Hello,

We build special welding machines for structural steel shops. Please design a travelling portal with two inverted six-axis MAG welding arms, working both sides of a part at once. We expect to build 12 a year, arms included, so that we can repair them ourselves. Cost matters as for any mid-range machine: simple steelwork, but no savings on accuracy.

Parts are up to 3 m wide, with seams up to 4.5 m long in one run, 0.5 to 1.5 m above the floor. A fixed table must take small frames of 1.5 by 0.8 m and 500 kg. One arm welds heavy fillets and needs 1.4 m of reach from its first axis to the wrist centre. The other goes into deep frames with a compact torch and needs 1.6 m. Each carries 6 kg at a flange to ISO 9409-1-31.5-4-M5. The torch should repeat within 0.5 mm, and an empty return over 4.5 m should take at most 35 s.

The machine stands indoors among spatter and grinding dust, on a floor area of 10 by 5.5 m, not counting what the arms reach over. Nothing may rise above 5.5 m. The hall gives 400 V three-phase at 125 A, and piped shielding gas. Wire comes in 100 kg drums. No arm may sink when the power fails. Anywhere that people stand above the floor needs a guard rail to EN ISO 14122-3; the site can bring a stair to it.

We are a plate and welding shop. We have no mill that takes a large welded frame, our paint booth ends at 5 m, and the hall crane lifts 3 t.

Regards,
Head of machine building

**Design reasoning**

**What the seam and the hall ask for**

A 4.5 m seam needs more than 4.5 m of portal travel. I take 5,050 mm, on beds 8,700 mm long. The 3 m part must pass between the beds, so their centres stand 3,980 mm apart. Seams lie between 0.5 and 1.5 m up, so each arm also needs a 1,000 mm lift.

I reckon on 8.5 t in all, about 5 t of it travelling. With a 3 t crane, the portal has to go up in pieces.

**Two torches on one beam**

Each arm gets its own cross and lift axis. With the common travel and twelve arm joints, that makes 17 driven axes.

| Choice | Taken | Alternative | Why it loses |
|---|---|---|---|
| Arm carriers | a saddle and ram for each arm | one shared saddle | fixed spacing cannot follow parts from narrow to 3 m |
| Cross rails | on top of the beam, behind a closed cover | on its front | the cover needs a long slot facing the arcs |
| Beam | two tubes side by side | one tube, 500 x 400 | the front rail would lie 200 mm from the front face, on unsupported 10 mm wall |
| Beds | three 2,900 mm modules each | one 8,700 mm weldment | does not fit the 5 m booth |
| Welding gear | platform on the portal | on the floor | both wire conduits and weld cables would have to follow 5 m of travel |

The saddles share rails and rack, and their 2,500 mm strokes overlap. The controller keeps them apart. An approach switch acts at 1,150 mm between centres, and bumpers meet at 960 mm.

**A beam with its load out in front**

The ram hangs 730 mm ahead of the middle of the cross rails. Ram and arm weigh about 445 kg (estimate), which gives 445 x 9.81 x 0.73 = 3.2 kN m. On rails 250 mm apart, that is 6.4 kN on each front block, before the weight itself. The joint between the two tubes therefore puts a double web right under the front rail.

The tubes are 200 x 400 and 300 x 400, wall 10, with I about 5.4 x 10⁸ mm⁴ together. Both stations at mid-span weigh about 14.5 kN: 14,500 x 3,980³ / (48 x 210,000 x 5.4 x 10⁸) = 0.17 mm of sag. Bulkheads between the four bays keep the section square.

**Straight guides without a large mill**

All linear axes use size 35 ball guides and helical racks. Their seats are ground after welding. Only a 290 mm band of the bed deck is ground, by 0.4 mm. One master rail of each pair lies against dowels, and the other is set by running the carriage. A bed module is exactly 435 rack teeth long, so the pitch runs on over the joints; the rails bridge them.

**Force and torque, axis by axis**

The linear drives share a 4.8 N m servo and a 24-tooth pinion of 25.5 mm radius. At 40:1 and 92% efficiency: 4.8 x 40 x 0.92 / 0.0255 = 6.9 kN. The cross axis uses 20:1 for twice the speed. Arm weights below are estimates.

| Axis | Needed | Rated |
|---|---|---|
| Travel | 5 t at 0.5 m/s²: 2.5 kN | 2 x 6.9 kN |
| Cross | 0.74 t at 1 m/s²: 0.7 kN | 3.5 kN |
| Lift | 445 kg x 9.81 = 4.4 kN | 6.9 kN |
| J1 | upright, no weight moment; inertia to be tested | 350 N m |
| J2 | arm level, kg x m: (19 x 0.38 + 22 x 0.89 + 10 x 1.33 + 2.5 x 1.52 + 6 x 1.71) x 9.81 = 530 N m | 600 N m |
| J3 | long forearm level: (15 x 0.05 + 11 x 0.65 + 2.5 x 0.91 + 6 x 1.1) x 9.81 = 165 N m | 245 N m |
| J4 | 15.4 N m payload, about 3 wrist | 35 N m |
| J5 | 15.4 N m payload, about 2 wrist | 22 N m |
| J6 | 6 x 9.81 x 0.1 = 5.9 N m | 7 N m |

The payload's centre may lie 100 mm off the flange axis and 92 mm out. From J5 that is √(242² + 100²) = 262 mm, hence 15.4 N m.

J1 to J3 use cycloidal reducers, and J4 to J6 strain-wave gearboxes, all with their own main bearings. A floating 6004 bearing carries the second side of the wrist. J5 turns at 300°/s through 100:1, so its servo runs at 5,000 rpm, which is its limit.

**Two reaches from one set of castings**

Both arms share an 810 mm upper arm and a 125 mm elbow offset; only the forearm differs. The short one, 660 mm, reaches 150 + 810 + √(660² + 125²) = 1,632 mm. The long one, 860 mm, reaches 1,829 mm. The heavy-fillet arm carries its feeder on the elbow. On the other, the feeder hangs on the ram, which keeps the arm slim.

**Pieces and how the shop makes them**

At 12 machines a year, nothing pays for a press tool or a die.

| Family | Material | Process | What it asks of the shape |
|---|---|---|---|
| Beds, trucks, legs, saddles, brackets | S235 | laser, some bending and rolling, sawn stops and posts, welding | flat plates; holes that must line up are made after welding |
| Beam, rams, platform, railing | S235 | sawn or bent hollow section, laser-cut plate, welding | square cuts; closed rails get a vent |
| Machine covers | DC01 sheet | laser, deburring, bending, painting | open sections of 2 mm, flat end caps of 3 mm |
| Column caps | ABS | forming | 4° draft |
| Arm base, turret | cast iron | sand casting, machining | thick seats, draft |
| Upper arm to wrist | A356 | sand casting, machining | mostly 6 to 8 mm walls, cores with openings |
| Forearm hub; wrist trunnion | 6061-T6; C45 | turning | pilot and seat in one chucking |
| Elbow cap | 1050-H14 | spinning | round, 1.5 mm |
| Clamp rings in the arm; battery board | S355; FR4 | laser; etching | flat |
| Table | stainless 304 | laser, sawing, welding | bare, as it carries the welding return |

Servos, reducers, guides, racks, chains, feeders, torches and switchgear are bought.

**People, cables and hoses overhead**

The platform floor is 2,834 mm up. Along the back and most of each end stands a handrail 1,100 mm high, with a knee rail and toe plates; no gap in height there exceeds 460 mm. The self-closing gate opens inward, where the site's stair arrives. Posts are at most 880 mm apart. At 300 N/m that is 264 N, which bends a 40 x 40 x 4 post by 264 x 1,100³ / (3 x 210,000 x 110,700) = 5 mm.

Mains and welding returns enter through the left bed and one travel chain. Each station then has a cross chain and a lift chain. In the arm, leads pass the hollow first axis, the upper arm and a tube through the fourth axis.

**Putting it up, and getting back in**

1. Join, level and anchor the beds; fit rails and racks.
2. Set trucks, drives and legs.
3. Lift on the welded beam with its platform, square the portal, then dowel it.
4. Fit guides, covers and cabinets.
5. Lower each saddle with its ram, fit the column's covers, then bolt on the arm.
6. Hang the gate and set the table.

A hatch in each leg reaches the travel servo and the inner bolts. Grease cartridges feed the cross and lift racks.

**Check against the brief**

| Target | Verdict |
|---|---|
| 4.5 m seam | met: 5,050 mm between the buffers, about 4,980 mm before a limit switch acts |
| 3 m wide part | met for passage: about 3,460 mm clear, from the left leg's isolator to the right bed; torch access to its outer sides to be tested |
| Seams 0.5 to 1.5 m up | met for the wrist: the shoulder moves from 1,585 to 2,585 mm; torch angles to be tested |
| Table 1.5 x 0.8 m, 500 kg | met: 1,740 x 900 mm; about 48 MPa in a long apron with all the load at its middle, against about 210 MPa yield |
| Reach 1.4 and 1.6 m | met: 1.63 and 1.83 m |
| 6 kg per flange | met at rest, within the stated load centre; J2 in fast motion to be tested |
| Flange standard | met: four M5 on a 31.5 mm circle, 20 mm bore, 5 mm pin hole |
| Repeat within 0.5 mm | to be tested |
| Return in 35 s | met: 4,500 / 167 = 27 s, plus ramps |
| Floor area 10 x 5.5 m | met: about 9.0 x 4.8 m with hoses |
| Height 5.5 m | met: 4,990 mm over a lift chain, ram up |
| 125 A supply | met: 68 for the sources, 21 for amplifiers, 15 for controllers and 24 V: 104 A |
| Wire drums, piped gas | met: a drum per arm, gas inlet on the right bed |
| No sinking arm | met: brake 8 x 40 / 0.0255 = 12.5 kN, above the 10.2 kN gearbox limit, against 4.4 kN; J2 and J3 hold 8 x 161 = 1,288 and 3.8 x 126 = 479 N m, against 530 and 165; J4 to J6 hold 104, 60 and 30 N m, against at most about 18. How far an arm drops before its brakes close is to be measured |
| EN ISO 14122-3 | missed on the beam's side, where only the beam and its cover stand, 736 mm above the platform floor, and over the 320 mm of each end next to it, where the handrail is absent or still rising; elsewhere the sizes fit, and a load test is to follow. Before release, a 1,100 mm guard rail must close the beam's side behind the saddles' path, with both end handrails carried on to it at full height. The cabinet stands only 65 mm behind the saddles and the power sources 245 mm, so the platform must grow deeper at the back and its units move with it, to leave room for the rail and a way past them; clearance to saddles and cables is still to be checked |
| 5 m booth, 3 t crane | met: beam 4,414 mm, about 2 t by estimate |
| Dust and spatter | to be tested |
| Arms repaired in-house | not yet shown: servos and reducers are bought and screwed in, but a trial exchange must follow |
| Mid-range cost | not costed; parts and hours must be priced before release |

The model still lacks the guard rail on the beam's side, the full-height end handrails, the deeper platform with its units moved, and each lift's second brake and ram sensor. These weak spots stay open until what is named with each is done:

- The fixed table stands in the portal's path, so a long part must bridge or straddle it. The buyer has yet to say whether his parts can; if not, the table needs another place.
- The lift has no counterweight. Brake, gearbox and pinion are its only holding path. If one breaks, 445 kg falls, so before release each lift needs a second brake that bypasses all three: a spring-applied clamp on a guide rail, held open by power only while the lift runs. A sensor on the ram itself must cut that power if the ram falls, as the servo's encoder cannot see a broken gearbox or pinion; the clamp's force, enough to catch the falling ram, and its place on the saddle are to be worked out.
- 6 kg at the heavy torch's wire tip would overload J5 and J6. Mount and torch weigh 1.95 kg; the cable's weight and pull must still be added and checked against both axes.
- The gate hinges are located only by their M5 screws, which have 4 mm of thread. The railing's load test must include them.
- Sheet edges are raw until edge trim is fitted. They are deburred before painting, which adds some handwork.
- The battery board's data pairs are not impedance-matched, so encoder signals need a test.

design.py (build123d, millimetres) builds the pieces and their assembly, and ends with product, the parts list, where each made piece names the folder of its shop programs. Its other words: bodies: what moves as one, the first standing still; joins: how the copies of a body hold; joints: a tree, each at 0 in the pose drawn; stops: copies that meet at the end of a range; couples: gears, screws, belts and cables; cables: drawn only; order: each copy with the way it comes from, and how far; show: about six seconds of the product at work; stands: false if it is held, hung or bolted down; mounted: what a wall, door or bench holds; yearly: how many are made in a year; spec: the ratings, loads, sizes and flows of such a product; drives: what moves each axis; tools: tool points with their payload. Part 1 of 6:

FILE: design.py
"""Travelling portal with two inverted six-axis welding arms: 17 driven axes."""

import math
from bisect import bisect
from collections import namedtuple
from contextlib import contextmanager
from functools import cache
from itertools import accumulate

from build123d import *


UP, DOWN, RIGHT, LEFT, BACK, FRONT = (0, 0, 1), (0, 0, -1), (1, 0, 0), (-1, 0, 0), (0, 1, 0), (0, -1, 0)
CUT = Mode.SUBTRACT

# Metric screws: ISO 261 pitch, ISO 273 clearance hole, ISO 4762 head and key
PITCH = {3: 0.5, 4: 0.7, 5: 0.8, 6: 1, 8: 1.25, 10: 1.5, 12: 1.75, 16: 2, 20: 2.5}
CLEAR = {3: 3.4, 4: 4.5, 5: 5.5, 6: 6.6, 8: 9, 10: 11, 12: 13.5, 16: 17.5}
HEAD = {3: 5.5, 4: 7, 5: 8.5, 6: 10, 8: 13, 10: 16, 12: 18, 16: 24}
KEY = {3: 2.5, 4: 3, 5: 4, 6: 5, 8: 6, 10: 8, 12: 10, 16: 14}
SUNK = 2.24  # an ISO 10642 head over its thread's diameter


def grid(xs, ys, zs):
    return [(x, y, z) for x in xs for y in ys for z in zs]


def row(middle, pitch, count):
    return [middle + pitch * (k - (count - 1) / 2) for k in range(count)]


def ring(pcd, count, z=0, start=0, centre=(0, 0)):
    turns = [math.radians(start + 360 * k / count) for k in range(count)]
    return [(centre[0] + pcd / 2 * math.cos(a), centre[1] + pcd / 2 * math.sin(a), z) for a in turns]


def aim(point, way):
    """The place at a point whose z axis looks along way."""
    return Plane(origin=point, z_dir=way).location


def carried(place, points):
    return [tuple((place * Pos(*p)).position) for p in points]


def shifted(points, way, distance):
    return [tuple(c + w * distance for c, w in zip(p, way)) for p in points]


CROSS_AT = {"left": -970, "right": 1080}
LIFT_AT = {"left": 2275, "right": 2120}
ARM_POSE = {"left": (5, 16, 41, 85, -85, 180), "right": (31, -26, 39, -10, -64, 0)}

TRAVEL_RANGE = (-4600, 450)
CROSS_RANGE = {"left": (-1750, 750), "right": (-750, 1750)}
LIFT_RANGE = (2005, 3005)
ARM_RANGE = ((-165, 165), (-80, 135), (-155, 81), (-180, 180), (-130, 130), (-360, 360))
ARM_SPEED = (160, 160, 160, 300, 300, 500)

# Linear axes: size 35 ball guides and helical module 2 racks, heights from the rails' seat
GRIND = 0.4  # the seats of rails and racks are ground after welding, as no mill here takes the weldments
RAIL_W, RAIL_H, RAIL_GRIP, GUIDE_PLAY = 34, 29, 17, 0.04
RAIL_PITCH, RAIL_END = 80, 40  # every hole has its screw; the end ones and every second to fifth are drawn
DATUM_D, DATUM_L, DATUM_UP = 8, 20, 6  # each axis' master rail lies against a row of dowels, and the other is set by running the carriage
DATUM_OFF, DOWEL_D, DOWEL_L, RACK_PIN_D = (RAIL_W + DATUM_D) / 2, 12, 30, 6
BLOCK_W, BLOCK_L, BLOCK_UNDER, BLOCK_TOP, BLOCK_HOLES = 70, 112, 7.5, 48, 50
TOOTH_PITCH, PINION_TEETH = 20 / 3, 24  # module 2 at a helix angle of 19 deg 31 min 42 s: three teeth in 20, so each rack is a whole number of teeth
RACK_W, RACK_H, RACK_GRIP, PINION_R = 22, 24, 17, PINION_TEETH * TOOTH_PITCH / math.tau  # to the pitch line; the tips of both stand 2 further out
RACK_OFF = PINION_R + RACK_W / 2
CARRIAGE_T, PLANET_FLANGE, PLANET_HOLES, PLANET_PILOT, PLANET_L, PLANET_SHAFT = 25, 130, 105, 90, 150, 32
PLANET_OUT, PINION_W, PINION_WEB, PINION_SHRINK, PLANET_TORQUE = 71, 26, 6, 0.04, 260
STOP_W, STOP_L, STOP_H, BUFFER_Z = 30, 40, 40, 24
SMALL_BUFFER, LARGE_BUFFER = 30, 50
SWITCH_D, SWITCH_OUT, SWITCH_BACK = 12, 6, 33  # it passes 2 over a stop or striker and senses 4; its thread and lock nut set the gap
OILER_L = CARRIAGE_T + BLOCK_TOP - RACK_H - 1  # its brush reaches the rack's teeth
FOOT_THREAD, LUG_T, GROMMET_D, GROMMET_GRIP = 16, 3, 30, 0.3

CHAIN_END_L, CHAIN_END_T, CHAIN_SOLE_T, CHAIN_PLAY = 40, 10, 3, 0.2  # end fittings of the energy chains
TUBE_WALL, GIRDER_WALL = 4, 6  # of the hollow sections

# Beds: x from a bed's middle, y from a module's near end
BED_X, BED_START, BED_L, BED_COUNT = 1990, -5400, 435 * TOOTH_PITCH, 3  # 2900 a module, so the teeth run on over the joints
BED_W, BED_UNDER, BED_SOLE_T, DECK_T, DECK_TOP, WEB_T, WEB_X, BED_FLANGE_T = 480, 55, 20, 20 - GRIND, 282, 10, 215, 20
BED_FLOOR, DECK_UNDER = BED_UNDER + BED_SOLE_T, DECK_TOP - DECK_T
DECK_BAND = 290  # only this is ground: it carries the rails, the rack and the trough
WINDOW, WINDOW_Z, WINDOWS_AT = 150, 165, (110, 900, 1700, 2500, 2790)
BED_DIAPHRAGMS = (650, 1450, 2250)
BED_FEET = grid((-165, 165), (110, 1700, 2790), [BED_UNDER])
ANCHOR_OUT, FOOT_PAD_T = 110, 12  # the outer feet reach out from under the sole to their floor anchors
BED_BOLTS = [(-150, 0, 215), (-150, 0, 115)]  # tapped; the other side has the clearance holes
BED_DUCT, BED_DUCT_Z = 90, 165
BED_DOWELS = grid((-150, 150), [0], [BED_DUCT_Z])
GUARD_T, GUARD_TOP, GUARD_W, GUARD_LIP = 3, 400, 58, 24
GUARD_SCREWS = grid([BED_W / 2], row(BED_L / 2, 1250, 3), [DECK_TOP - DECK_T / 2])
BED_END_T, BED_EARTH_Z = 12, 85
TRAVEL_GAUGE, TRAVEL_PINION, TRAVEL_LANE = 230, (66, 180), 62  # the rack stands between the pinion and the chain's trough
TRAVEL_RACK_X = TRAVEL_PINION[0] - RACK_OFF
SHORT_RAIL_HOLES = [RAIL_END + RAIL_PITCH * k - BED_L / 4 for k in range(18)]  # the rails bridge the modules' joints and meet in mid-module, on one seat
BED_RAIL_HOLES, BED_RACK_HOLES = row(0, RAIL_PITCH, 36), row(0, 375, 8)
DECK_RAIL_HOLES = grid(row(0, TRAVEL_GAUGE, 2), [y % BED_L for y in BED_RAIL_HOLES], [DECK_TOP])
DECK_DATUMS = grid([TRAVEL_GAUGE / 2 + DATUM_OFF], (*row(BED_L / 2, 1800, 2), *row(BED_L / 2, 60, 2)), [DECK_TOP])
TRAVEL_STOP_W, TRAVEL_STOP_H, TRAVEL_BUFFER_Z = 30, 100, 68
DECK_SLOT, TRAVEL_CHAIN_X, TRAVEL_CHAIN_W, TRAVEL_CHAIN_H, TRAVEL_CHAIN_HOLES = (2280, 2560), -31, 82, 42, 64
TRAVEL_CHAIN_START, TRAVEL_CHAIN_LOOP, TRAVEL_CHAIN_R = 2640, 2580, 218
CHAIN_SOLE_W, CHAIN_SOLE_HOLES = 66, 40
DECK_CHAIN_HOLES = grid(row(TRAVEL_CHAIN_X, CHAIN_SOLE_HOLES, 2), [TRAVEL_CHAIN_START - 20], [DECK_TOP])
TROUGH_W, TROUGH_H, TROUGH_SLOT = TRAVEL_CHAIN_W + 4 + 2 * CHAIN_SOLE_T, 45, 70  # it guides the lower run, and the upper run glides in it where that sags
TROUGH_SCREWS = grid([TRAVEL_CHAIN_X], row(BED_L / 2, 660, 5)[:3] + [DECK_SLOT[0] - 100, BED_L - 130], [DECK_TOP])

# Legs: x from the right leg's middle, y and z in the room
LEG_W, LEG_D, LEG_T, LEG_BEND, LEG_TOP, LEG_PLATE_T, LEG_CAP_T = 320, 450, 10, 12, 2965, 20, 25
TRUCK_Z = DECK_TOP + BLOCK_TOP
SOLE_Z = TRUCK_Z + CARRIAGE_T
LEG_BOTTOM = SOLE_Z + LEG_PLATE_T
TOE_Y, HEEL_Y, TOE_Z, FRONT_KNEE, BACK_KNEE, LEDGE = -600, 750, 435, 1550, 1200, 45
LEG_FRONT = [(0, LEG_TOP), (0, FRONT_KNEE), (TOE_Y, TOE_Z), (TOE_Y, LEG_BOTTOM)]
LEG_BACK = [(HEEL_Y, LEG_BOTTOM), (HEEL_Y, TOE_Z), (LEG_D, BACK_KNEE), (LEG_D, LEG_TOP)]
HAUNCH_Z, HAUNCH_W, HAUNCH_R, HAUNCH_TIP = 2170, 290, 1800, 70
HAUNCH = [(-LEG_W / 2 - HAUNCH_W, LEG_TOP - 5.5), (-LEG_W / 2 - 60, 2580), (-LEG_W / 2, HAUNCH_Z)]
LEG_DIAPHRAGMS = (1600, 2130)
TRUCK_W, TRUCK_Y = 340, (TOE_Y - LEDGE, HEEL_Y + LEDGE)
TRUCK_BLOCKS = grid(row(0, TRAVEL_GAUGE, 2), (-470, 620), [DECK_TOP])
LEG_BOLTS = grid((-125, 125), (TOE_Y - 24, 60, 300, HEEL_Y + 24), [LEG_BOTTOM])
LEG_DOWELS = grid([60], (TOE_Y - 24, HEEL_Y + 24), [LEG_BOTTOM])  # reamed when the portal stands square
TRAVEL_SWITCH = (TRAVEL_LANE, -480, SOLE_Z)
SOLE_CHAIN_HOLES = grid(row(TRAVEL_CHAIN_X, TRAVEL_CHAIN_HOLES, 2), [HEEL_Y + 28], [LEG_BOTTOM])
HATCH_Y, HATCH_Z, HATCH_LAP, HATCH_T = (20, 330), (450, 800), 25, 3
HATCH_SCREWS = grid([LEG_W / 2], (HATCH_Y[0] - 13, HATCH_Y[1] + 13), (HATCH_Z[0] + 30, HATCH_Z[1] - 30))
LEG_CABLE_HOLE, LEG_CABLE_Z = 80, 2600
LEG_CAP_X, LEG_CAP_Y = (-LEG_W / 2 - HAUNCH_W - 25, LEG_W / 2 + 35), (-50, 605)
BEAM_BOLTS = grid(row(-145, 180, 4), (-22, 578), [LEG_TOP + LEG_CAP_T])
BEAM_DOWELS = grid([-145], (-22, 578), [LEG_TOP + LEG_CAP_T])
STOP_BOX_HOLES, STOP_BOX_KNOBS = grid([LEG_W / 2], (170, 380), (1380, 1650)), {"Stop button": (0, 40, 80), "Reset button": (-75, 40, 80), "Release key": (75, 40, 80)}
AIR_UNIT_HOLES = grid([LEG_W / 2], [200], (930, 1270))
OUTRIGGER_HOLES = grid([LEG_W / 2], (405, 575), (545, 575))
LEG_BOX_HOLES, LEG_BOX_D = grid([-LEG_W / 2], (400, 600), [450]), 80

# Outrigger on the right leg
OUTRIGGER_Y, OUTRIGGER_X, OUTRIGGER_Z, OUTRIGGER_POST, OUTRIGGER_ARM, OUTRIGGER_T = (390, 590), 460, (290, 715), 80, 120, 8
REEL_HOLES = grid((250, 330), [490], [OUTRIGGER_Z[1] + OUTRIGGER_T])
LIMIT_Z, LIMIT_GAP = 235, 8  # the limit switch under it meets a striker on the bed's web 35 before each buffer

# Beam and platform, in the room
# Two tubes side by side put a web under the front cross rail, and a bulkhead between each two bays keeps them square
BEAM_Y, BEAM_L, BEAM_H, BEAM_WALL, BEAM_R, BEAM_END_T = (50, 550), 4390, 400, 10, 20, 12
BEAM_WEB_Y, BEAM_BAYS, BULKHEAD_T = 250, 4, 10
BAY_L = (BEAM_L + BULKHEAD_T) / BEAM_BAYS - BULKHEAD_T
BEAM_Z = LEG_TOP + LEG_CAP_T + LEG_PLATE_T
BEAM_TOP = BEAM_Z + BEAM_H
SEAT_W, RAIL_SEAT_W, SEAT_T, CROSS_RAIL_L, CROSS_RACK_L = 40, 60, 20 - GRIND, 4160, 555 * TOOTH_PITCH
CROSS_SEAT, CROSS_Y, CROSS_GAUGE, CROSS_PINION_Y = BEAM_TOP + SEAT_T, 375, 250, 400
CROSS_RAIL_HOLES, CROSS_RACK_HOLES, CROSS_DATUMS = row(0, RAIL_PITCH, 52), row(0, 250, 15), grid(row(0, 960, 5), [DATUM_OFF], [SEAT_T])
CROSS_LANE = {"left": 305, "right": 345}
COVER_T, COVER_BEND, COVER_END, COVER_SEAM = 2, 40, 2207, 770
COVER_Y, COVER_Z, COVER_KNEE, COVER_TOP, COVER_RETURN = -70, 3028, 3250, (170, 3570), 105
BEAM_COVER = [COVER_TOP, (COVER_Y, COVER_KNEE), (COVER_Y, COVER_Z), (COVER_Y + COVER_RETURN, COVER_Z)]
COVER_RIBS, COVER_RIB_T = (-2040, -1400, -400, 650, 900, 1400, 2040), 12
COVER_SLOPE = tuple(Vector(0, COVER_KNEE - COVER_TOP[1], COVER_TOP[0] - COVER_Y).normalized())
COVER_SCREW = (COVER_TOP[0] - 30, COVER_TOP[1] - 40)
COVER_LOW_SCREW = (COVER_Y + 80, COVER_Z)
END_CAP_T, END_CAP_BACK, END_CAP_LOW = 3, 1000, 2940
END_CAP_SCREWS = grid([0], (110, 490), (BEAM_Z + 60, BEAM_TOP - 60))
PLATFORM_X, PLATFORM_Z, PLATFORM_BACK, GIRDER_Y, GIRDER_H = 2170, 2750, 1750, (620, 770), 200
JOIST_W, JOIST_H, JOISTS, STRINGER, STRINGER_Y, FLOOR_T = 40, 80, sorted([0, *row(0, 860, 6)]), 40, 1280, 4  # the middle joist carries the floors' seam
FLOOR_TOP, GIRDER_TOP = PLATFORM_Z + JOIST_H + FLOOR_T, PLATFORM_Z + GIRDER_H
TOE_BOARD_TOP, TOE_BOARD_T = 3060, 10  # each reaches up to the beam behind the end cap, and so they carry the platform
GUARD_RAIL_L, GUARD_RAIL_H, GUARD_TUBE, KICK_H, GATEWAY = 1800, 1100, 40, 100, 600  # EN ISO 14122-3, along the back and both ends; the site's stair meets the gate
GUARD_RAILS_AT, GUARD_POST_Y, KICK_L = row(0, GUARD_RAIL_L + GATEWAY, 2), PLATFORM_BACK + GUARD_TUBE / 2, PLATFORM_X - GATEWAY / 2
HANDRAIL_TOP, KNEE_RAIL_TOP, TUBE_VENT = FLOOR_TOP + GUARD_RAIL_H, FLOOR_TOP + (GUARD_RAIL_H + KICK_H) / 2, 3.5  # a rail that is welded shut has a vent underneath
END_RAIL_X, END_RAIL_Y, END_RAIL_BEND = (GATEWAY - GUARD_TUBE) / 2 + GUARD_RAIL_L, (910, PLATFORM_BACK - GUARD_TUBE), 180  # it bends down an arm's width behind the saddles' way
GATE_GAP, GATE_KICK_GAP, GATE_OPEN, GATE_STOP, GATE_STOP_OUT = 25, 10, 80, (90, 10, 40), 420  # room for fingers at each post; the gate opens onto the platform only
GATE_W, GATE_STOP_Z = GATEWAY - 2 * GATE_GAP, (HANDRAIL_TOP + KNEE_RAIL_TOP) / 2
HINGE, HINGE_T, HINGE_D, HINGE_PIN, HINGE_KNUCKLE, HINGE_PLAY, HINGES_AT = 100, 5, 20, 8, 60, 0.1, (FLOOR_TOP + 360, FLOOR_TOP + 980)  # a driver reaches the lower one over the arm controller
GATE_AXIS, HINGE_HOLES = ((GATE_GAP - GATEWAY) / 2, PLATFORM_BACK - HINGE_D / 2), row(0, 35, 3)
HANGERS, HANGER_T, HANGER_EARTH = row(0, 900, 4), 15, (592, 2850)
CROSS_CHAIN_Y, CROSS_CHAIN_W, CROSS_CHAIN_H, CROSS_CHAIN_START, CROSS_CHAIN_END, CROSS_CHAIN_RUN = 690, 100, 56, 250, 180, 1400
GIRDER_HOLES = grid((20 - CROSS_CHAIN_START, CROSS_CHAIN_START - 20), row(CROSS_CHAIN_Y, 80, 2), [GIRDER_TOP])
CABINET_AT, CABINET = (380, 960), (600, 300, 1450)  # its door faces the back of the platform, with 600 of floor to swing over
CONTROLLER_AT, SOURCE_AT, DRUM_AT = {"left": (-480, 1250), "right": (1000, 1250)}, {"left": (-1050, 1340), "right": (1450, 1340)}, {"left": (-1650, 1400), "right": (1850, 1400)}
CONTROLLER, SOURCE, DRUM = (460, 480, 270), (300, 700, 510), (400, 700)
UNIT_HOLES = grid((-110, 110), [0], [0])
FLOOR_DUCT, FLOOR_DUCT_SIZE = (CABINET_AT[0] - 135, CABINET_AT[1] + 10), (300, 240)
CABINET_PLACE, CABINET_HOLES = Pos(*CABINET_AT, FLOOR_TOP) * Rot(0, 0, 180), grid((-270, -110), (-100, 100), [0]) + grid((60, 240), [130], [0])
RETURN_WAY = {side: (x + 240, 1110, FLOOR_TOP) for side, (x, _) in SOURCE_AT.items()}  # for the welding return leads

# Saddles: x from a saddle's middle, y and z in the room
RAM_Y, RAM, RAM_WALL, RAM_R, RAM_SEAT_T, RAM_SEAT_W = -355, 250, 8, 16, 15 - GRIND, 230
LIFT_SEAT = RAM_Y + RAM / 2 + RAM_SEAT_T
SADDLE_W, SADDLE_Z, SADDLE_FRONT, CHEEK_T = 560, (3030, 4000), LIFT_SEAT + BLOCK_TOP, 15
SADDLE_BASE_Y, SADDLE_BASE_Z = (190, 745), CROSS_SEAT + BLOCK_TOP
SADDLE_DECK = SADDLE_BASE_Z + CARRIAGE_T
CROSS_BLOCKS = grid((-190, 190), row(CROSS_Y, CROSS_GAUGE, 2), [CROSS_SEAT])
LIFT_GAUGE, LIFT_PINION, LIFT_LANE, LIFT_STRIKER = 190, (10, 3700), -37, 3400
LIFT_BLOCKS = grid(row(0, LIFT_GAUGE, 2), [LIFT_SEAT], (3110, 3560))
CROSS_SWITCH = {"left": (-110, CROSS_LANE["left"], SADDLE_DECK), "right": (110, CROSS_LANE["right"], SADDLE_DECK)}  # each passes over its outer stop
LIFT_SWITCH = (LIFT_LANE, SADDLE_FRONT + CARRIAGE_T, 3860)
CROSS_OILER, LIFT_OILER = (130, CROSS_PINION_Y + PINION_R, SADDLE_DECK), (LIFT_PINION[0] + PINION_R, *LIFT_SWITCH[1:])
SADDLE_CHAIN_HOLES = grid((20 - CROSS_CHAIN_END, CROSS_CHAIN_END - 20), row(CROSS_CHAIN_Y, 80, 2), [SADDLE_DECK])
CHEEK_BUFFER = (SADDLE_W / 2, -30, 3690)
BUMPER, BUMPER_L, BUMPER_AT = 50, 150, (SADDLE_W / 2, 230, 3640)  # their buffers meet at 960 between the saddles' centres, 97 before side cover and feeder could
APPROACH_SWITCH = (SADDLE_W / 2 - CHEEK_T, 430, 3550)  # it looks from the left saddle at the right one
SHELF_X, SHELF_Y, SHELF_T, POST, POST_AT = (-280, 280, 410), (SADDLE_FRONT, 600), 5, 25, grid((-235, 235), [580], [SADDLE_Z[1]])
SHELF_SCREWS = POST_AT + grid((-200, 120), [SADDLE_FRONT + CARRIAGE_T / 2], [SADDLE_Z[1]])
SHELF_TOP, JUNCTION_AT, JUNCTION = SADDLE_Z[1] + SHELF_T, (-20, 430), (400, 300, 240)

# Rams: from the middle of the arm's base face
RAM_FOOT, RAM_FOOT_T, RAM_FOOT_R, RAM_TOP, RAM_TOP_T = 310, 25, 42, 1790, 10
LIFT_RAIL_L, LIFT_RACK_L, LIFT_RACK_Z = 1750, 168 * TOOTH_PITCH, 1200
LIFT_RAIL_Z = RAM_TOP - LIFT_RAIL_L / 2
LIFT_RAIL_HOLES, LIFT_RACK_HOLES = row(0, RAIL_PITCH, 22), row(0, 125, 9)
BASE_BOLTS, BASE_DOWELS = grid((-130, 130), (-130, 130), [0]), [(-80, -141, 0), (80, -141, 0)]
COLUMN_W, COLUMN_R, COLUMN_BACK, COLUMN_TOP = {"left": 316, "right": 370}, 40, 158, 1815
COLUMN_BOTTOM, SKIRT_TOP = {"left": 0, "right": 735}, 158
WASHER_T, CAP_GAP = 1.6, 1.5
CAP_H, CAP_T, CAP_EDGE, CAP_SCREWS, CAP_BAR = 48, 3, 30, (-60, 60), (170, 30)
LUG_D, LUG_Y, LUGS, SKIRT_LUG = 22, -20, (1100, 1700), 90
FLANK_SCREW, SKIRT_SCREW = (60, 450), (80, -COLUMN_W["left"] / 2, 140)  # in the sides of the long cover, and the front of the skirt
CABLE_PORT, RAM_BUTTON, KNOB_D = ((20, 80), (30, 135)), (120, 55), 22
SIDE_COVER_W, SIDE_COVER_Y, SIDE_COVER_Z, SIDE_COVER_BEND = 240, (-85, 45), (990, 2190), 12
LIFT_CHAIN_W, LIFT_CHAIN_H, LIFT_CHAIN_R, LIFT_CHAIN_END, LIFT_CHAIN_START, LIFT_CHAIN_RUN = 170, 60, 270, 1520, 4110, 885
LIFT_CHAIN_Y = RAM_Y + SIDE_COVER_Y[0] + COVER_T + CHAIN_END_T + CHAIN_PLAY + LIFT_CHAIN_R
LIFT_CHAIN_SCREWS = row(0, 150, 2)
CHAIN_BRACKET_T, CHAIN_BRACKET_H = 5, 170

# Feeder bracket on the right ram
SLEEVE_W, SLEEVE_T, SLEEVE_Z, SLEEVE_BACK, TRAY_T = 300, 8, (172, 720), 130, 12
SLEEVE_EDGE = 100  # the sleeve's sides end short of the trays, to pass the press brake's ram
SLEEVE_BOLTS = grid((-65, 65), [-RAM / 2], row(370, 85, 3))
SLEEVE_JACK, CLAMP_AT = (70, 515), ((45, -RAM / 2 - SLEEVE_T, 620), (45, -153, SLEEVE_Z[0]))  # a screw in each side, and two hose clamps
SLEEVE_JACK_L = 30  # set screws, whose flat points bear on the ram
UPPER_TRAY, LOWER_TRAY, GUSSET_Y = ((-370, 215), -190), ((-400, 190), -172), -118
FEEDER_HOLES = grid((-360, -220), [10], [SLEEVE_Z[0]])
FEEDER_OUTLET, FEEDER_INLET, FEEDER_WAY = (-230, -50, SLEEVE_Z[0]), (-290, 75, SLEEVE_Z[0]), 44
BOOM, BOOM_AT, BOOM_POST, BOOM_L, BOOM_TURN = 40, (-235, 60), 150, 500, -135

# Table
TABLE_AT, TABLE, TABLE_TOP, TABLE_T, TABLE_LEG, APRON_H, TABLE_INSET, TABLE_PAD_T = (0, -830), (900, 1740), 560, 12, 70, 120, 8, 20
RETURN_BOSS_D, RETURN_BOSS_L, RETURN_BOSS_Z = 30, 30, {"left": 330, "right": 150}

# Arms: x forward, z away from the base face
J2_OUT, J2_HIGH, UPPER_ARM, ELBOW_OFFSET, FOREARM, WRIST = 150, 420, 810, 125, {"left": 660, "right": 860}, 150
Servo = namedtuple("Servo", "frame length pilot pcd bolt shaft out bore", defaults=[0])
SERVOS = {"Main": Servo(100, 190, 95, 115, 8, 22, 45), "Medium": Servo(80, 160, 70, 90, 6, 19, 33),
          "Hollow": Servo(60, 120, 50, 70, 5, 30, 25, 22), "Wrist": Servo(40, 90, 30, 46, 4, 8, 25)}
# Reducers count back from the output face: the case's nose, its flange's front and thickness, the whole length
Reducer = namedtuple("Reducer", "flange body out nose front thick length pcd bolt count out_pcd out_bolt out_count bore", defaults=[0])
REDUCERS = {1: Reducer(230, 190, 170, 8, 41, 25, 86, 212, 8, 8, 140, 10, 6, 56), 2: Reducer(183, 150, 134, 8, 28, 22, 68, 168, 8, 16, 96, 12, 12),
            3: Reducer(133, 110, 96, 8, 26, 18, 60, 122, 6, 12, 68, 8, 12), 4: Reducer(110, 90, 74, 6, 18, 12, 56, 100, 4, 8, 56, 5, 8, 20),
            5: Reducer(79, 62, 50, 4, 22, 8, 36, 71, 4, 4, 28, 5, 8), 6: Reducer(73, 56, 40, 8, 14, 8, 46, 65, 4, 4, 31.5, 5, 4)}
CENTRE_TEETH, J1_PINION_TEETH, J1_REDUCTION = 117, 27, 32.54  # module 1: the J1 servo's pinion turns the reducer's centre gear
CENTRE_GEAR_Z, CENTRE_SLEEVE, GEAR_ROOM, PINION_ROOM = (4, 13), (58, 70, 24), (122, 15), (33, 3)  # from the output face; the rooms lie in the turret, inside its sealed land
RATIOS = (round(J1_REDUCTION * CENTRE_TEETH / J1_PINION_TEETH), 161, 126, 80, 100, 50)
ARM_TORQUE = ((350, 900), (600, 1500), (245, 610), (35, 105), (22, 54), (7, 23))  # rated and peak: the reducer's, or the servo's through it if that is less
PAYLOAD, LOAD_CENTRE = 6, (100, 0, 92)  # from the flange: the furthest that the wrist's 15.4 and 5.9 N m let the whole payload lie
PILOT_PLAY, WIDE_PILOT_PLAY, PILOT_DEPTH, SHAFT_PLAY, SHAFT_FLAT = 0.04, 0.12, 3, 0.02, 0.42
GEAR_PLAY = 0.02  # H6 seats of reducer and servo set a pinion's mesh: bored in the elbow, but ground in the iron turret, as the boring head ends at 100
J3_SPIGOT, J3_SPIGOT_L, J3_ROOM = 100 - GEAR_PLAY, 8, 98  # behind the J3 reducer's flange
MARK_D, MARK_DEPTH = 3.2, 2  # a pair of these marks lines up at the zero of J1 to J5; the flange's pin gives that of J6
BLEND = 8  # where the bodies of a casting meet
BASE_FOOT, BASE_FOOT_T, BASE_D, BASE_H, BASE_WALL, BASE_DECK = 320, 22, 300, 235, 11, (150, 175)
BASE_BOX, BASE_BOX_W, BASE_BOX_H, BASE_PORT = -215, 180, 160, (136, 104)
PORT_Z, PORT_T, PORT_SCREWS = 85, 3, grid([BASE_BOX], (-77, 77), (45, 125))
PORT_EARTH = (BASE_BOX, PORT_SCREWS[0][1], PORT_Z)
BOARD, BOARD_R, BOARD_HOLES, BOARD_AT, BOARD_LIFT = (124, 50, 1.6), 3, grid((-57, 57), (-20, 20), [0]), (0, 109), 8
BOARD_PLUG, ENCODER_PLUGS, PLUG_H = (0, 1), [(x, 16) for x in row(0, 16, 6)], 7  # from the signal socket, and to J1 to J6
CELL_Y, CELL_PEGS = -14, [(23.25, -20, 0), (-23.25, -8, 0)]  # the holder of an AA cell
PORT_SOCKETS, SOCKETS = ((-30, 58), (30, 58)), {"Power socket": 40, "Base socket": 25}  # windings and brakes; encoders
J1_FACE, J1_MOTOR, TURRET_D, TURRET_Z, TURRET_PAD = 241, -72, 290, (238, 270), 278
J2_FACE, J2_MOTOR, BARREL_D, BARREL_Y = -105, -15, 216, (-100, 66)
J3_FACE, J3_MOTOR, ELBOW_D, ELBOW_Z = -71, 7, 160, (-60, 65)
LINK_MID, SHOULDER_HUB, ELBOW_HUB, HUB_FLOOR, LINK_WALL = 114, (200, 102, 170), (156, 68, 132), 20, 8
CLAMP_RING_T = 4  # spreads the screws' load on the aluminium hubs
LINK_ROWS = [(20, -90, 90, 104, 165, 4, LINK_MID), (110, -82, 86, 103, 167, 4, LINK_MID), (220, -60, 80, 97, 163, 3.6, LINK_MID), (400, -44, 82, 85, 151, 3.2, LINK_MID),
             (580, -48, 76, 75, 140, 3.2, LINK_MID), (700, -60, 70, 71, 133, 3.6, LINK_MID), (800, -68, 68, 70, 128, 4, LINK_MID)]
LINK_PORTS, LINK_PORT = ((235, 10), (630, 10)), (84, 40)
LINK_PLUG, LINK_PLUG_D = (265, 12, 162), 15  # closes the core's vent under the shoulder
CARRIER, CARRIER_Z, BANDS_AT, BAND_W, BAND_T, BAND_GRIP = ((310, 540), (-112, 192)), (164, 220), (330, 520), 20, 0.8, 0.2  # for the hoses' loop on the left arm
ELBOW_BACK, SNOUT, J4_FACE, ELBOW_WALL, ELBOW_PAD = -75, 226, 230, 8, 196
ELBOW_ROWS = [(ELBOW_BACK, 60, 189, -64, 64, 2, 0), (-25, 15, 190, -64, 64, 2.5, 0), (35, -35, 190, -63, 63, 2.7, 0), (110, 5, 188, -62, 62, 2.5, 0),
              (185, 56, 186, -61, 61, 2.1, 0), (SNOUT, 64, 186, -61, 61, 2, 0)]
ELBOW_PAD_HOLES, ELBOW_PORT = grid((-20, 90), [ELBOW_PAD], (-20, 20)), aim((146, 24, 14), (0.5, -0.866, 0))
ELBOW_PORT_D = 24
ELBOW_CAP_D, ELBOW_CAP_L, ELBOW_CAP_T, ELBOW_CAP_RIM, ELBOW_CAP_PCD, ELBOW_CAP_DOME, ELBOW_CAP_BEND = 98, 110, 1.5, 126, 114, 41, 2
HUB_D, HUB_L, HUB_FACE, HUB_SCREW, HUB_BORE, HUB_COLLAR, HUB_SHOULDER, HUB_POCKET = 96, 34, 12, 20, 20, 102, 2, 66
FOREARM_D, FOREARM_WALL, FOREARM_FLANGE = (116, 98), 7, 12
FORK_BACK, FORK_W, FORK_H, FORK_GAP, FORK_THROAT, FORK_POCKET, J5_MOTOR = -230, 116, 104, 80, -104, (-208, -114, 66), (-162.5, -50)
FORK_BOLTS, FORK_COVER_SCREWS = grid([FORK_BACK], (-45, 45), (-38, 38)), [(x, z) for x in (-188, -52) for z in (-43, 43)]
BELT_COVER, LEAD_COVER, WRIST_COVER_WALL = 34, 24, 4
J5_FACE, SWIVEL_W, PULLEY_TEETH, BELT_PITCH, BELT_W, BELT_Y = -36, 76, 20, 5, 9, -80  # HTD 5M belt
ROLLER_D, ROLLER_X, ROLLER_THROW, ROLLER_GRIP = 24, -80, 4, 20  # turned on its screw, it presses the belt in by up to 8
SWIVEL_NOSE = WRIST - REDUCERS[6].front - REDUCERS[6].thick
SWIVEL_ROWS = [(-80, -35, 35, -53, 53, 3, 0), (-20, -36, 36, -58, 58, 3.6, 0), (30, -36, 36, -57, 57, 3.6, 0), (80, -37.5, 37.5, -47, 47, 2.5, 0), (SWIVEL_NOSE, -38, 38, -38, 38, 2, 0)]
SWIVEL_PANEL, SWIVEL_PANEL_Y = [(58, -30, 10), (108, -16, 10), (108, 16, 10), (58, 30, 10)], 33.5  # a sunk panel in each side; milled, as the mould parts across it
TRUNNION_D, TRUNNION_BORE, TRUNNION_FLANGE, TRUNNION_T, TRUNNION_PCD, WRIST_BEARING = 44, 14, 66, 4, 55, (20, 42, 12)  # bearing 6004
COUPLING_D, COUPLING_L, COUPLING_AT, COUPLING_SCREW = 12, 44, (-85, FORK_W / 2 + 10, 0), (-85, FORK_W / 2, 14)  # of the J6 servo's flying lead, under the lead cover
MOUNT_D, MOUNT_L, MOUNT_HOLES = 70, 36, grid([0], (-24, 24), [0])
TOOL_PIN, FLANGE_PIN, TORCH_PIN, TORCH_PILOT = (5, 10), (REDUCERS[6].out_pcd / 2, 0, 0), (-24, 0, 0), (14, 3)  # ISO 9409-1's pin clocks the mount; a pilot and a pin, the torch
FLANGE_PIN_PLAY = 0.01  # both pins are fast in the mount; this one slips into the flange's H7 hole


# Features. Each works on the part that is being built; "way" is the side that a tool comes from.
def block(xs, ys, zs, mode=Mode.ADD):
    with Locations((sum(xs) / 2, sum(ys) / 2, sum(zs) / 2)):
        Box(*(abs(b - a) for a, b in (xs, ys, zs)), mode=mode)


def boss(points, way, d, length, mode=Mode.ADD):
    with Locations(*(aim(p, way) for p in points)):
        Cylinder(d / 2, length, align=(Align.CENTER, Align.CENTER, Align.MIN), mode=mode)


def barrel(d, z0, z1, mode=Mode.ADD, at=(0, 0)):
    boss([(*at, min(z0, z1))], UP, d, abs(z1 - z0), mode)


def drill(points, way, d, depth):
    boss(shifted(points, way, -depth), way, d, depth, CUT)


def tap(points, way, size, depth):
    """Blind tapped holes: the thread, two and a half pitches of core hole under it, and the drill's point."""
    core, end = round(size - PITCH[size], 1) / 2, depth + 2.5 * PITCH[size]
    hole = turned([(0, 0), (size / 2, 0), (size / 2, -depth), (core, -depth), (core, -end), (0, -end - 0.6 * core)])
    with Locations(*(aim(p, way) for p in points)):
        add(hole, mode=CUT)


def zero_marks(*marks):
    """Each is a point on the skin and the way that it looks."""
    for point, way in marks:
        add(turned([(0, 2), (MARK_D / 2, 2), (MARK_D / 2, -MARK_DEPTH), (0, -MARK_DEPTH - 0.3 * MARK_D)], point, way), mode=CUT)


def countersink(points, way, size, t):
    """Through holes for ISO 10642 screws, whose heads lie flush at the points."""
    r, head = CLEAR[size] / 2, SUNK * size / 2
    for p in points:
        add(turned([(0, -t), (r, -t), (r, r - head), (head, 0), (0, 0)], p, way), mode=CUT)


def figure(corners, plane=Plane.XY):
    """The sketch of a closed outline; a corner's third number is its radius."""
    stations = []
    for before, corner, after in zip([corners[-1], *corners], corners, [*corners[1:], corners[0]]):
        p = Vector(*corner[:2])
        if len(corner) > 2 and corner[2]:
            a, b = (Vector(*before[:2]) - p).normalized(), (Vector(*after[:2]) - p).normalized()
            half, r = math.acos(a.dot(b)) / 2, corner[2]
            stations.append((p + a * r / math.tan(half), p + (a + b).normalized() * (r / math.sin(half) - r), p + b * r / math.tan(half)))
        else:
            stations.append((p,))
    with BuildSketch(plane) as sketch:
        with BuildLine():
            for here, ahead in zip(stations, stations[1:] + stations[:1]):
                if len(here) == 3:
                    ThreePointArc(*here)
                if (ahead[0] - here[-1]).length > 1e-6:
                    Line(here[-1], ahead[0])
        make_face()
    return sketch.sketch


def oblong(us, vs, r=0):
    return [(us[0], vs[0], r), (us[1], vs[0], r), (us[1], vs[1], r), (us[0], vs[1], r)]


def centred(w, h, r=0, at=(0, 0)):
    return oblong(row(at[0], w, 2), row(at[1], h, 2), r)


def across(axis, at):
    """The plane square to an axis: it holds (y, z), (x, z) or (x, y)."""
    return {"x": Plane.YZ.offset(at), "y": Plane.XZ.offset(-at), "z": Plane.XY.offset(at)}[axis]


def slab(corners, axis, a, b, mode=Mode.ADD):
    extrude(figure(corners, across(axis, a)), b - a, dir={"x": RIGHT, "y": BACK, "z": UP}[axis], mode=mode)


def drafted(corners, axis, a, b, draft=1.5, edge=0):
    """A body that narrows from a toward b; edge rounds its far rim."""
    with BuildPart() as body:
        base = figure(corners, across(axis, a)).faces()[0]
        way = Vector({"x": RIGHT, "y": BACK, "z": UP}[axis]) * math.copysign(1, b - a)
        extrude(base if base.normal_at().dot(way) > 0 else -base, abs(b - a), taper=draft)
        if edge:
            fillet(body.faces().sort_by(Axis((0, 0, 0), way))[-1].edges(), edge)
    return body.part


def turned(corners, point=(0, 0, 0), way=UP):
    """A body of revolution from (radius, height) corners, about the axis through point along way."""
    with BuildPart() as body:
        revolve(figure(corners, Plane.XZ), Axis.Z)
    return body.part.moved(aim(point, way))


def beside(line, t):
    """The corners of the line that runs t to the left of an open line."""
    left = [Vector(a[1] - b[1], b[0] - a[0]).normalized() for a, b in zip(line, line[1:])]
    return [tuple(Vector(*p) + (m + n) * t / (1 + m.dot(n)))[:2] for p, m, n in zip(line, [left[0], *left], [*left, left[-1]])]


def rounded_line(line, left_r, right_r):
    """An open line with a radius at each corner, by the side that it turns to."""
    turns = [(b[0] - a[0]) * (c[1] - b[1]) - (b[1] - a[1]) * (c[0] - b[0]) for a, b, c in zip(line, line[1:], line[2:])]
    return [line[0], *((*p, left_r if turn > 0 else right_r) for p, turn in zip(line[1:], turns)), line[-1]]


def bent(line, t, r):
    """The section of a sheet that lies t thick to the left of a line, with bends of inside radius r."""
    return rounded_line(line, r + t, r) + rounded_line(beside(line, t), r, r + t)[::-1]


def hollow_section(w, h, wall, axis, a, b, at=(0, 0)):
    """EN 10219 tube, its corners twice the wall."""
    slab(centred(w, h, 2 * wall, at), axis, a, b)
    slab(centred(w - 2 * wall, h - 2 * wall, wall, at), axis, a, b, CUT)


# Lofted bodies. A row is (x, y0, y1, z0, z1, fullness, parting height).
def loft_section(x, y0, y1, z0, z1, n, mid, slope):
    y, half, edges = (y0 + y1) / 2, (y1 - y0) / 2, []
    for high in (z1 - mid, z0 - mid):
        lean = min(slope * abs(high), 0.6 * half)
        turns = [k * math.pi / 400 for k in range(401)]
        rise = [abs(math.sin(t)) ** (2 / n) if 0 < k < 400 else 0 for k, t in enumerate(turns)]
        fine = [Vector(x, y + (half - lean * r) * math.copysign(abs(math.cos(t)) ** (2 / n), math.cos(t)), mid + high * r) for t, r in zip(turns, rise)]
        run = [0, *accumulate((b - a).length for a, b in zip(fine, fine[1:]))]
        spots = [(bisect(run, s := run[-1] * k / 12) - 1, s) for k in range(1, 12)]
        points = [fine[0], *(fine[i] + (fine[i + 1] - fine[i]) * ((s - run[i]) / (run[i + 1] - run[i])) for i, s in spots), fine[-1]]
        ways = [Vector(0, -lean, way * high).normalized() * (run[-1] / 12) for way in (1, -1)]
        edges.append(Edge.make_spline(points, ways, parameters=list(range(13)), scale=False))
    return Wire(edges)


def even_rows(rows, count=20):
    """Rows at even steps, on curves that pass through the given ones and never overshoot them."""
    steps = [math.hypot(b[0] - a[0], max(abs(v - u) for u, v in zip(a[1:5], b[1:5]))) for a, b in zip(rows, rows[1:])]
    rates = [[(v - u) / h for u, v in zip(a, b)] for a, b, h in zip(rows, rows[1:], steps)]
    slopes = [rates[0], *([2 * p * q / (p + q) if p * q > 0 else 0 for p, q in zip(a, b)] for a, b in zip(rates, rates[1:])), rates[-1]]
    out = []
    for i in range(count):
        s, k = i * sum(steps) / (count - 1), 0
        while k < len(steps) - 1 and s > steps[k]:
            s, k = s - steps[k], k + 1
        t, h = s / steps[k], steps[k]
        out.append([(1 + 2 * t) * (1 - t) ** 2 * a + t * (1 - t) ** 2 * h * p + t * t * (3 - 2 * t) * b + t * t * (t - 1) * h * q for a, b, p, q in zip(rows[k], rows[k + 1], slopes[k], slopes[k + 1])])
    return out


def lofted(rows, wall=0, dome=0, draft=1.5):
    """A smooth body along x, or with wall the room inside it; dome closes its first end over that depth."""
    rows = [(r[0], r[1] + wall, r[2] - wall, r[3] + wall, r[4] - wall, *r[5:]) for r in rows]
    if dome:
        x, y0, y1, z0, z1, n, mid = rows[0]
        rows = [(x + wall + (dome - wall) * (1 - math.sqrt(1 - f * f)), y0 * f, y1 * f, z0 * f, z1 * f, n, mid) for f in (0.3, 0.45, 0.6, 0.75, 0.87, 0.95, 1)] + rows[1:]
    return Solid.make_loft([loft_section(*r, math.tan(math.radians(draft))) for r in even_rows(rows)])


# Hole patterns of the linear axes. A drive's frame lies on the rails' seat: y along the rack, which is on the +x side.
TRAVEL_DRIVE = Pos(*TRAVEL_PINION, DECK_TOP) * Rot(0, 0, 180)
CROSS_DRIVE = Pos(0, CROSS_PINION_Y, CROSS_SEAT) * Rot(0, 0, 90)
LIFT_DRIVE = Pos(LIFT_PINION[0], LIFT_SEAT, LIFT_PINION[1]) * Rot(-90, 0, 0)
CARRIAGE_TOP = BLOCK_TOP + CARRIAGE_T
DRIVE_HOLES = grid(row(0, PLANET_HOLES, 2), row(0, PLANET_HOLES, 2), [CARRIAGE_TOP])


def rack_pins(holes):
    """A rack is gauged into pitch and mesh, and then pinned between its outer screws."""
    return [sum(holes[:2]) / 2, sum(holes[-2:]) / 2]


def block_places(points, drive):
    return [Pos(*p) * Rot(*drive.orientation) for p in points]


def block_holes(points, drive):
    return [p for place in block_places(points, drive) for p in carried(place, grid(row(0, BLOCK_HOLES, 2), row(0, BLOCK_HOLES, 2), [CARRIAGE_TOP]))]


def carriage_holes(blocks, drive, way):
    """Screw holes for four guide blocks, and the gearbox's opening, whose play sets the mesh."""
    drill(block_holes(blocks, drive), way, CLEAR[8], CARRIAGE_T)
    drill(carried(drive, [(0, 0, CARRIAGE_TOP)]), way, PLANET_PILOT + 1, CARRIAGE_T)
    drill(carried(drive, DRIVE_HOLES), way, 8, CARRIAGE_T)


# Beds
def make_bed_sole():
    with BuildPart() as part:
        block(row(0, BED_W, 2), (0, BED_L), (BED_UNDER, BED_FLOOR))
        drill(BED_FEET, DOWN, FOOT_THREAD, BED_SOLE_T)
    return part.part


def make_bed_web():
    with BuildPart() as part:
        block(row(0, WEB_T, 2), (0, BED_L), (BED_FLOOR, DECK_UNDER))
        for y in WINDOWS_AT:
            slab(centred(WINDOW, WINDOW, 8, (y, WINDOW_Z)), "x", -WEB_T, WEB_T, CUT)
    return part.part


def bed_bulkhead(t):
    block(row(0, 2 * WEB_X - WEB_T, 2), row(0, t, 2), (BED_FLOOR, DECK_UNDER))
    drill([(0, t / 2, BED_DUCT_Z)], BACK, BED_DUCT, t)


def make_bed_diaphragm():
    with BuildPart() as part:
        bed_bulkhead(WEB_T)
    return part.part


def joint_holes(t):
    """Two threads on one side and two clearance holes on the other: turned end for end, the plates screw into each other."""
    drill([(x, t / 2, z) for x, _, z in BED_BOLTS], BACK, 16, t)
    drill([(-x, t / 2, z) for x, _, z in BED_BOLTS], BACK, CLEAR[16], t)


def make_bed_flange():
    with BuildPart() as part:
        bed_bulkhead(BED_FLANGE_T)
        joint_holes(BED_FLANGE_T)
        drill(shifted(BED_DOWELS, BACK, BED_FLANGE_T / 2), BACK, DOWEL_D, BED_FLANGE_T)
    return part.part


DECK_RACK_PINS = shifted(grid([TRAVEL_RACK_X], rack_pins(BED_RACK_HOLES), [DECK_TOP]), BACK, BED_L / 2)

def make_bed_deck():
    with BuildPart() as part:
        block(row(0, BED_W, 2), (0, BED_L), (DECK_UNDER, DECK_TOP + GRIND))
        block(row(0, DECK_BAND, 2), (0, BED_L), (DECK_TOP, DECK_TOP + GRIND), CUT)
        slab(oblong(row(TRAVEL_CHAIN_X, TRAVEL_CHAIN_W, 2), DECK_SLOT, 12), "z", DECK_UNDER, DECK_TOP, CUT)  # way up into the chain
        drill(DECK_RAIL_HOLES, UP, 8, DECK_T)
        drill(DECK_DATUMS, UP, DATUM_D, DECK_T)
        drill(shifted(grid([TRAVEL_RACK_X], BED_RACK_HOLES, [DECK_TOP]), BACK, BED_L / 2), UP, 6, DECK_T)
        drill(DECK_RACK_PINS, UP, RACK_PIN_D, DECK_T)
        drill(DECK_CHAIN_HOLES + TROUGH_SCREWS, UP, 4, DECK_T)
        tap(GUARD_SCREWS, RIGHT, 6, 12)
        tap(shifted(GUARD_SCREWS, LEFT, BED_W), LEFT, 6, 12)
    return part.part


def trough(slotted):
    left, right = row(TRAVEL_CHAIN_X, TROUGH_W, 2)
    with BuildPart() as part:
        slab(bent([(left, DECK_TOP + TROUGH_H), (left, DECK_TOP), (right, DECK_TOP), (right, DECK_TOP + TROUGH_H)], CHAIN_SOLE_T, 3), "y", 1, BED_L - 1)
        countersink(shifted(TROUGH_SCREWS, UP, CHAIN_SOLE_T), UP, 4, CHAIN_SOLE_T)
        if slotted:  # for the cables and the chain's fixed end
            slab(oblong(row(TRAVEL_CHAIN_X, TROUGH_SLOT, 2), (DECK_SLOT[0], TRAVEL_CHAIN_START + 6), 5), "z", DECK_TOP, DECK_TOP + CHAIN_SOLE_T, CUT)
    return part.part


def make_chain_trough():
    return trough(False)


def make_slotted_trough():
    return trough(True)


def make_bed_guard():
    outer = BED_W / 2 + GUARD_T
    with BuildPart() as part:
        slab(bent([(outer, DECK_UNDER - 4), (outer, GUARD_TOP), (outer - GUARD_W, GUARD_TOP), (outer - GUARD_W, GUARD_TOP - GUARD_LIP)], GUARD_T, 4), "y", 1, BED_L - 1)
        drill(shifted(GUARD_SCREWS, RIGHT, GUARD_T), RIGHT, CLEAR[6], GUARD_T)
    return part.part


SUPPLY_SCREWS = grid((-55, 55), [0], [BED_DUCT_Z])


def make_bed_end():
    with BuildPart() as part:
        slab(oblong(row(0, BED_W + 20, 2), (BED_UNDER - 10, GUARD_TOP + 5), 10), "y", -BED_END_T / 2, BED_END_T / 2)
        drill([(-x, BED_END_T / 2, z) for x, _, z in BED_BOLTS], BACK, CLEAR[16], BED_END_T)
        drill([(0, BED_END_T / 2, BED_DUCT_Z)], BACK, 64, BED_END_T)
        drill(shifted(SUPPLY_SCREWS, BACK, BED_END_T / 2), BACK, 6, BED_END_T)
        drill([(0, BED_END_T / 2, BED_EARTH_Z)], BACK, 8, BED_END_T)
    return part.part


def stop_block(w, h, buffer_z, thread):
    with BuildPart() as part:
        block(row(0, w, 2), row(0, STOP_L, 2), (0, h))
        tap([(0, STOP_L / 2, buffer_z)], BACK, thread, 2 * thread)
    return part.part


def make_travel_stop():
    return stop_block(TRAVEL_STOP_W, TRAVEL_STOP_H, TRAVEL_BUFFER_Z, 10)


def make_cross_stop():
    return stop_block(STOP_W, STOP_H + SEAT_T, BUFFER_Z + SEAT_T, 8)


def make_lift_stop():
    return stop_block(STOP_W, STOP_H, BUFFER_Z, 8)


def make_striker():
    with BuildPart() as part:
        block(row(0, STOP_W, 2), row(0, STOP_L, 2), (0, STOP_H))
    return part.part


# Trucks and legs
def make_truck_plate():
    with BuildPart() as part:
        slab(oblong(row(0, TRUCK_W, 2), TRUCK_Y, 10), "z", TRUCK_Z, SOLE_Z)
        carriage_holes(TRUCK_BLOCKS, TRAVEL_DRIVE, UP)
        drill(shifted(LEG_BOLTS, DOWN, LEG_PLATE_T), UP, 16, CARRIAGE_T)
        drill(shifted(LEG_DOWELS, DOWN, LEG_PLATE_T), UP, DOWEL_D, CARRIAGE_T)
        drill([TRAVEL_SWITCH], UP, SWITCH_D, CARRIAGE_T)
    return part.part


def make_leg_sole():
    with BuildPart() as part:
        slab(oblong(row(0, TRUCK_W, 2), TRUCK_Y, 10), "z", SOLE_Z, LEG_BOTTOM)
        slab(centred(150, 170, 15, TRAVEL_PINION), "z", SOLE_Z, LEG_BOTTOM, CUT)
        drill(shifted(block_holes(TRUCK_BLOCKS, TRAVEL_DRIVE), UP, LEG_PLATE_T), UP, 17, LEG_PLATE_T)
        drill(shifted([TRAVEL_SWITCH], UP, LEG_PLATE_T), UP, 40, LEG_PLATE_T)
        drill(LEG_BOLTS, UP, CLEAR[16], LEG_PLATE_T)
        drill(LEG_DOWELS, UP, DOWEL_D, LEG_PLATE_T)
        drill(SOLE_CHAIN_HOLES, UP, 6, LEG_PLATE_T)
    return part.part


def leg_side(top):
    """The outline between the front and back plates, up to a height."""
    front, back = (rounded_line(beside(line, LEG_T), LEG_BEND, LEG_BEND + LEG_T) for line in (LEG_FRONT, LEG_BACK))
    return [(front[0][0], top), *front[1:], *back[:-1], (back[-1][0], top)]


def make_leg_outer_plate():
    with BuildPart() as part:
        slab(leg_side(LEG_TOP), "x", LEG_W / 2 - LEG_T, LEG_W / 2)
        slab(oblong(HATCH_Y, HATCH_Z, 30), "x", 0, LEG_W, CUT)
        drill(HATCH_SCREWS + STOP_BOX_HOLES + AIR_UNIT_HOLES, RIGHT, 6, LEG_T)
        drill(OUTRIGGER_HOLES, RIGHT, 10, LEG_T)
    return part.part


def make_leg_inner_plate():
    with BuildPart() as part:
        slab(leg_side(HAUNCH_Z), "x", -LEG_W / 2, LEG_T - LEG_W / 2)
        drill(LEG_BOX_HOLES, LEFT, 6, LEG_T)
    return part.part


def make_leg_haunch():
    with BuildPart() as part:
        slab(bent(HAUNCH, LEG_T, HAUNCH_R), "y", LEG_T - LEG_D / 2, LEG_D / 2 - LEG_T)
    return part.part


def make_haunch_cheek():
    """It closes the haunch, with a seam down the leg's face."""
    with BuildPart() as part:
        slab([(HAUNCH[0][0], LEG_TOP), *rounded_line(HAUNCH, 0, HAUNCH_R), (-LEG_W / 2, LEG_TOP)], "y", -LEG_T / 2, LEG_T / 2)
        block((-LEG_W, 0), (-LEG_T, LEG_T), (HAUNCH_Z, HAUNCH_Z + HAUNCH_TIP), CUT)
    return part.part


def make_leg_front():
    with BuildPart() as part:
        slab(bent(LEG_FRONT, LEG_T, LEG_BEND), "x", -LEG_W / 2, LEG_W / 2)
    return part.part


def make_leg_back():
    with BuildPart() as part:
        slab(bent(LEG_BACK, LEG_T, LEG_BEND), "x", -LEG_W / 2, LEG_W / 2)
        drill([(0, LEG_D, LEG_CABLE_Z)], BACK, LEG_CABLE_HOLE, LEG_T)
    return part.part


def make_leg_diaphragm():
    with BuildPart() as part:
        block(row(0, LEG_W - 2 * LEG_T, 2), (LEG_T, LEG_D - LEG_T), (0, LEG_T))
        slab(centred(160, 270, 60, (0, LEG_D / 2)), "z", 0, LEG_T, CUT)
    return part.part


def make_leg_cap():
    with BuildPart() as part:
        slab(oblong(LEG_CAP_X, LEG_CAP_Y, 10), "z", -LEG_CAP_T / 2, LEG_CAP_T / 2)
        drill([(x, y, LEG_CAP_T / 2) for x, y, _ in BEAM_BOLTS], UP, 16, LEG_CAP_T)
        drill([(x, y, LEG_CAP_T / 2) for x, y, _ in BEAM_DOWELS], UP, DOWEL_D, LEG_CAP_T)
    return part.part


def make_leg_hatch():
    with BuildPart() as part:
        slab(oblong((HATCH_Y[0] - HATCH_LAP, HATCH_Y[1] + HATCH_LAP), (HATCH_Z[0] - HATCH_LAP, HATCH_Z[1] + HATCH_LAP), 20), "x", LEG_W / 2, LEG_W / 2 + HATCH_T)
        drill(shifted(HATCH_SCREWS, RIGHT, HATCH_T), RIGHT, CLEAR[6], HATCH_T)
    return part.part


OUTRIGGER_W, OUTRIGGER_MID = OUTRIGGER_Y[1] - OUTRIGGER_Y[0], sum(OUTRIGGER_Y) / 2
OUTRIGGER_ROOT = LEG_W / 2 + LEG_T
OUTRIGGER_FOOT_HOLES = grid([OUTRIGGER_X - OUTRIGGER_POST / 2], row(OUTRIGGER_MID, 120, 2), [OUTRIGGER_Z[0] - OUTRIGGER_T])


def make_outrigger_plate():
    with BuildPart() as part:
        slab(oblong((OUTRIGGER_Y[0] - 10, OUTRIGGER_Y[1] + 10), (520, OUTRIGGER_Z[1] + 20), 8), "x", LEG_W / 2, OUTRIGGER_ROOT)
        drill(shifted(OUTRIGGER_HOLES, RIGHT, LEG_T), RIGHT, CLEAR[10], LEG_T)
    return part.part


def make_outrigger_arm():
    with BuildPart() as part:
        hollow_section(OUTRIGGER_W, OUTRIGGER_ARM, TUBE_WALL, "x", OUTRIGGER_ROOT, OUTRIGGER_X - OUTRIGGER_POST, (OUTRIGGER_MID, OUTRIGGER_Z[1] - OUTRIGGER_ARM / 2))
        drill(shifted(REEL_HOLES, DOWN, OUTRIGGER_T), UP, CLEAR[12], TUBE_WALL)
    return part.part


def make_outrigger_post():
    with BuildPart() as part:
        hollow_section(OUTRIGGER_POST, OUTRIGGER_W, TUBE_WALL, "z", *OUTRIGGER_Z, (OUTRIGGER_X - OUTRIGGER_POST / 2, OUTRIGGER_MID))
    return part.part


def make_outrigger_deck():
    with BuildPart() as part:
        slab(oblong((OUTRIGGER_ROOT, OUTRIGGER_X), OUTRIGGER_Y, 8), "z", OUTRIGGER_Z[1], OUTRIGGER_Z[1] + OUTRIGGER_T)
        drill(REEL_HOLES, UP, 8, OUTRIGGER_T)
    return part.part


def make_outrigger_foot():
    with BuildPart() as part:
        slab(oblong((OUTRIGGER_X - OUTRIGGER_POST, OUTRIGGER_X), OUTRIGGER_Y, 8), "z", OUTRIGGER_Z[0] - OUTRIGGER_T, OUTRIGGER_Z[0])
        drill(OUTRIGGER_FOOT_HOLES, DOWN, 6, OUTRIGGER_T)
    return part.part


# Beam, platform and their covers
def beam_bay(front, back):
    with BuildPart() as part:
        hollow_section(back - front, BEAM_H, BEAM_WALL, "x", -BAY_L / 2, BAY_L / 2, ((front + back) / 2, BEAM_Z + BEAM_H / 2))
    return part.part


def make_beam_tube():
    return beam_bay(BEAM_WEB_Y, BEAM_Y[1])


def make_front_tube():
    return beam_bay(BEAM_Y[0], BEAM_WEB_Y)


def beam_plate(x0, x1):
    """It closes both tubes, and vents each."""
    slab(oblong(BEAM_Y, (BEAM_Z, BEAM_TOP), BEAM_R), "x", x0, x1)
    drill([(x0, (y + BEAM_WEB_Y) / 2, BEAM_Z + BEAM_H / 2) for y in BEAM_Y], LEFT, 60, x1 - x0)


def make_beam_bulkhead():
    with BuildPart() as part:
        beam_plate(*row(0, BULKHEAD_T, 2))
    return part.part


def make_beam_end():
    with BuildPart() as part:
        beam_plate(0, BEAM_END_T)
        drill(END_CAP_SCREWS, LEFT, 6, BEAM_END_T)
    return part.part


def make_beam_foot():
    with BuildPart() as part:
        slab(oblong(LEG_CAP_X, LEG_CAP_Y, 10), "z", -LEG_PLATE_T / 2, LEG_PLATE_T / 2)
        drill([(x, y, LEG_PLATE_T / 2) for x, y, _ in BEAM_BOLTS], UP, CLEAR[16], LEG_PLATE_T)
        drill([(x, y, LEG_PLATE_T / 2) for x, y, _ in BEAM_DOWELS], UP, DOWEL_D, LEG_PLATE_T)
    return part.part


def seat_strip(length, w, holes, thread, pins, pin_d):
    with BuildPart() as part:
        block(row(0, length, 2), row(0, w, 2), (0, SEAT_T))
        drill(grid(holes, [0], [SEAT_T]), UP, thread, SEAT_T)
        drill(pins, UP, pin_d, SEAT_T)
    return part.part
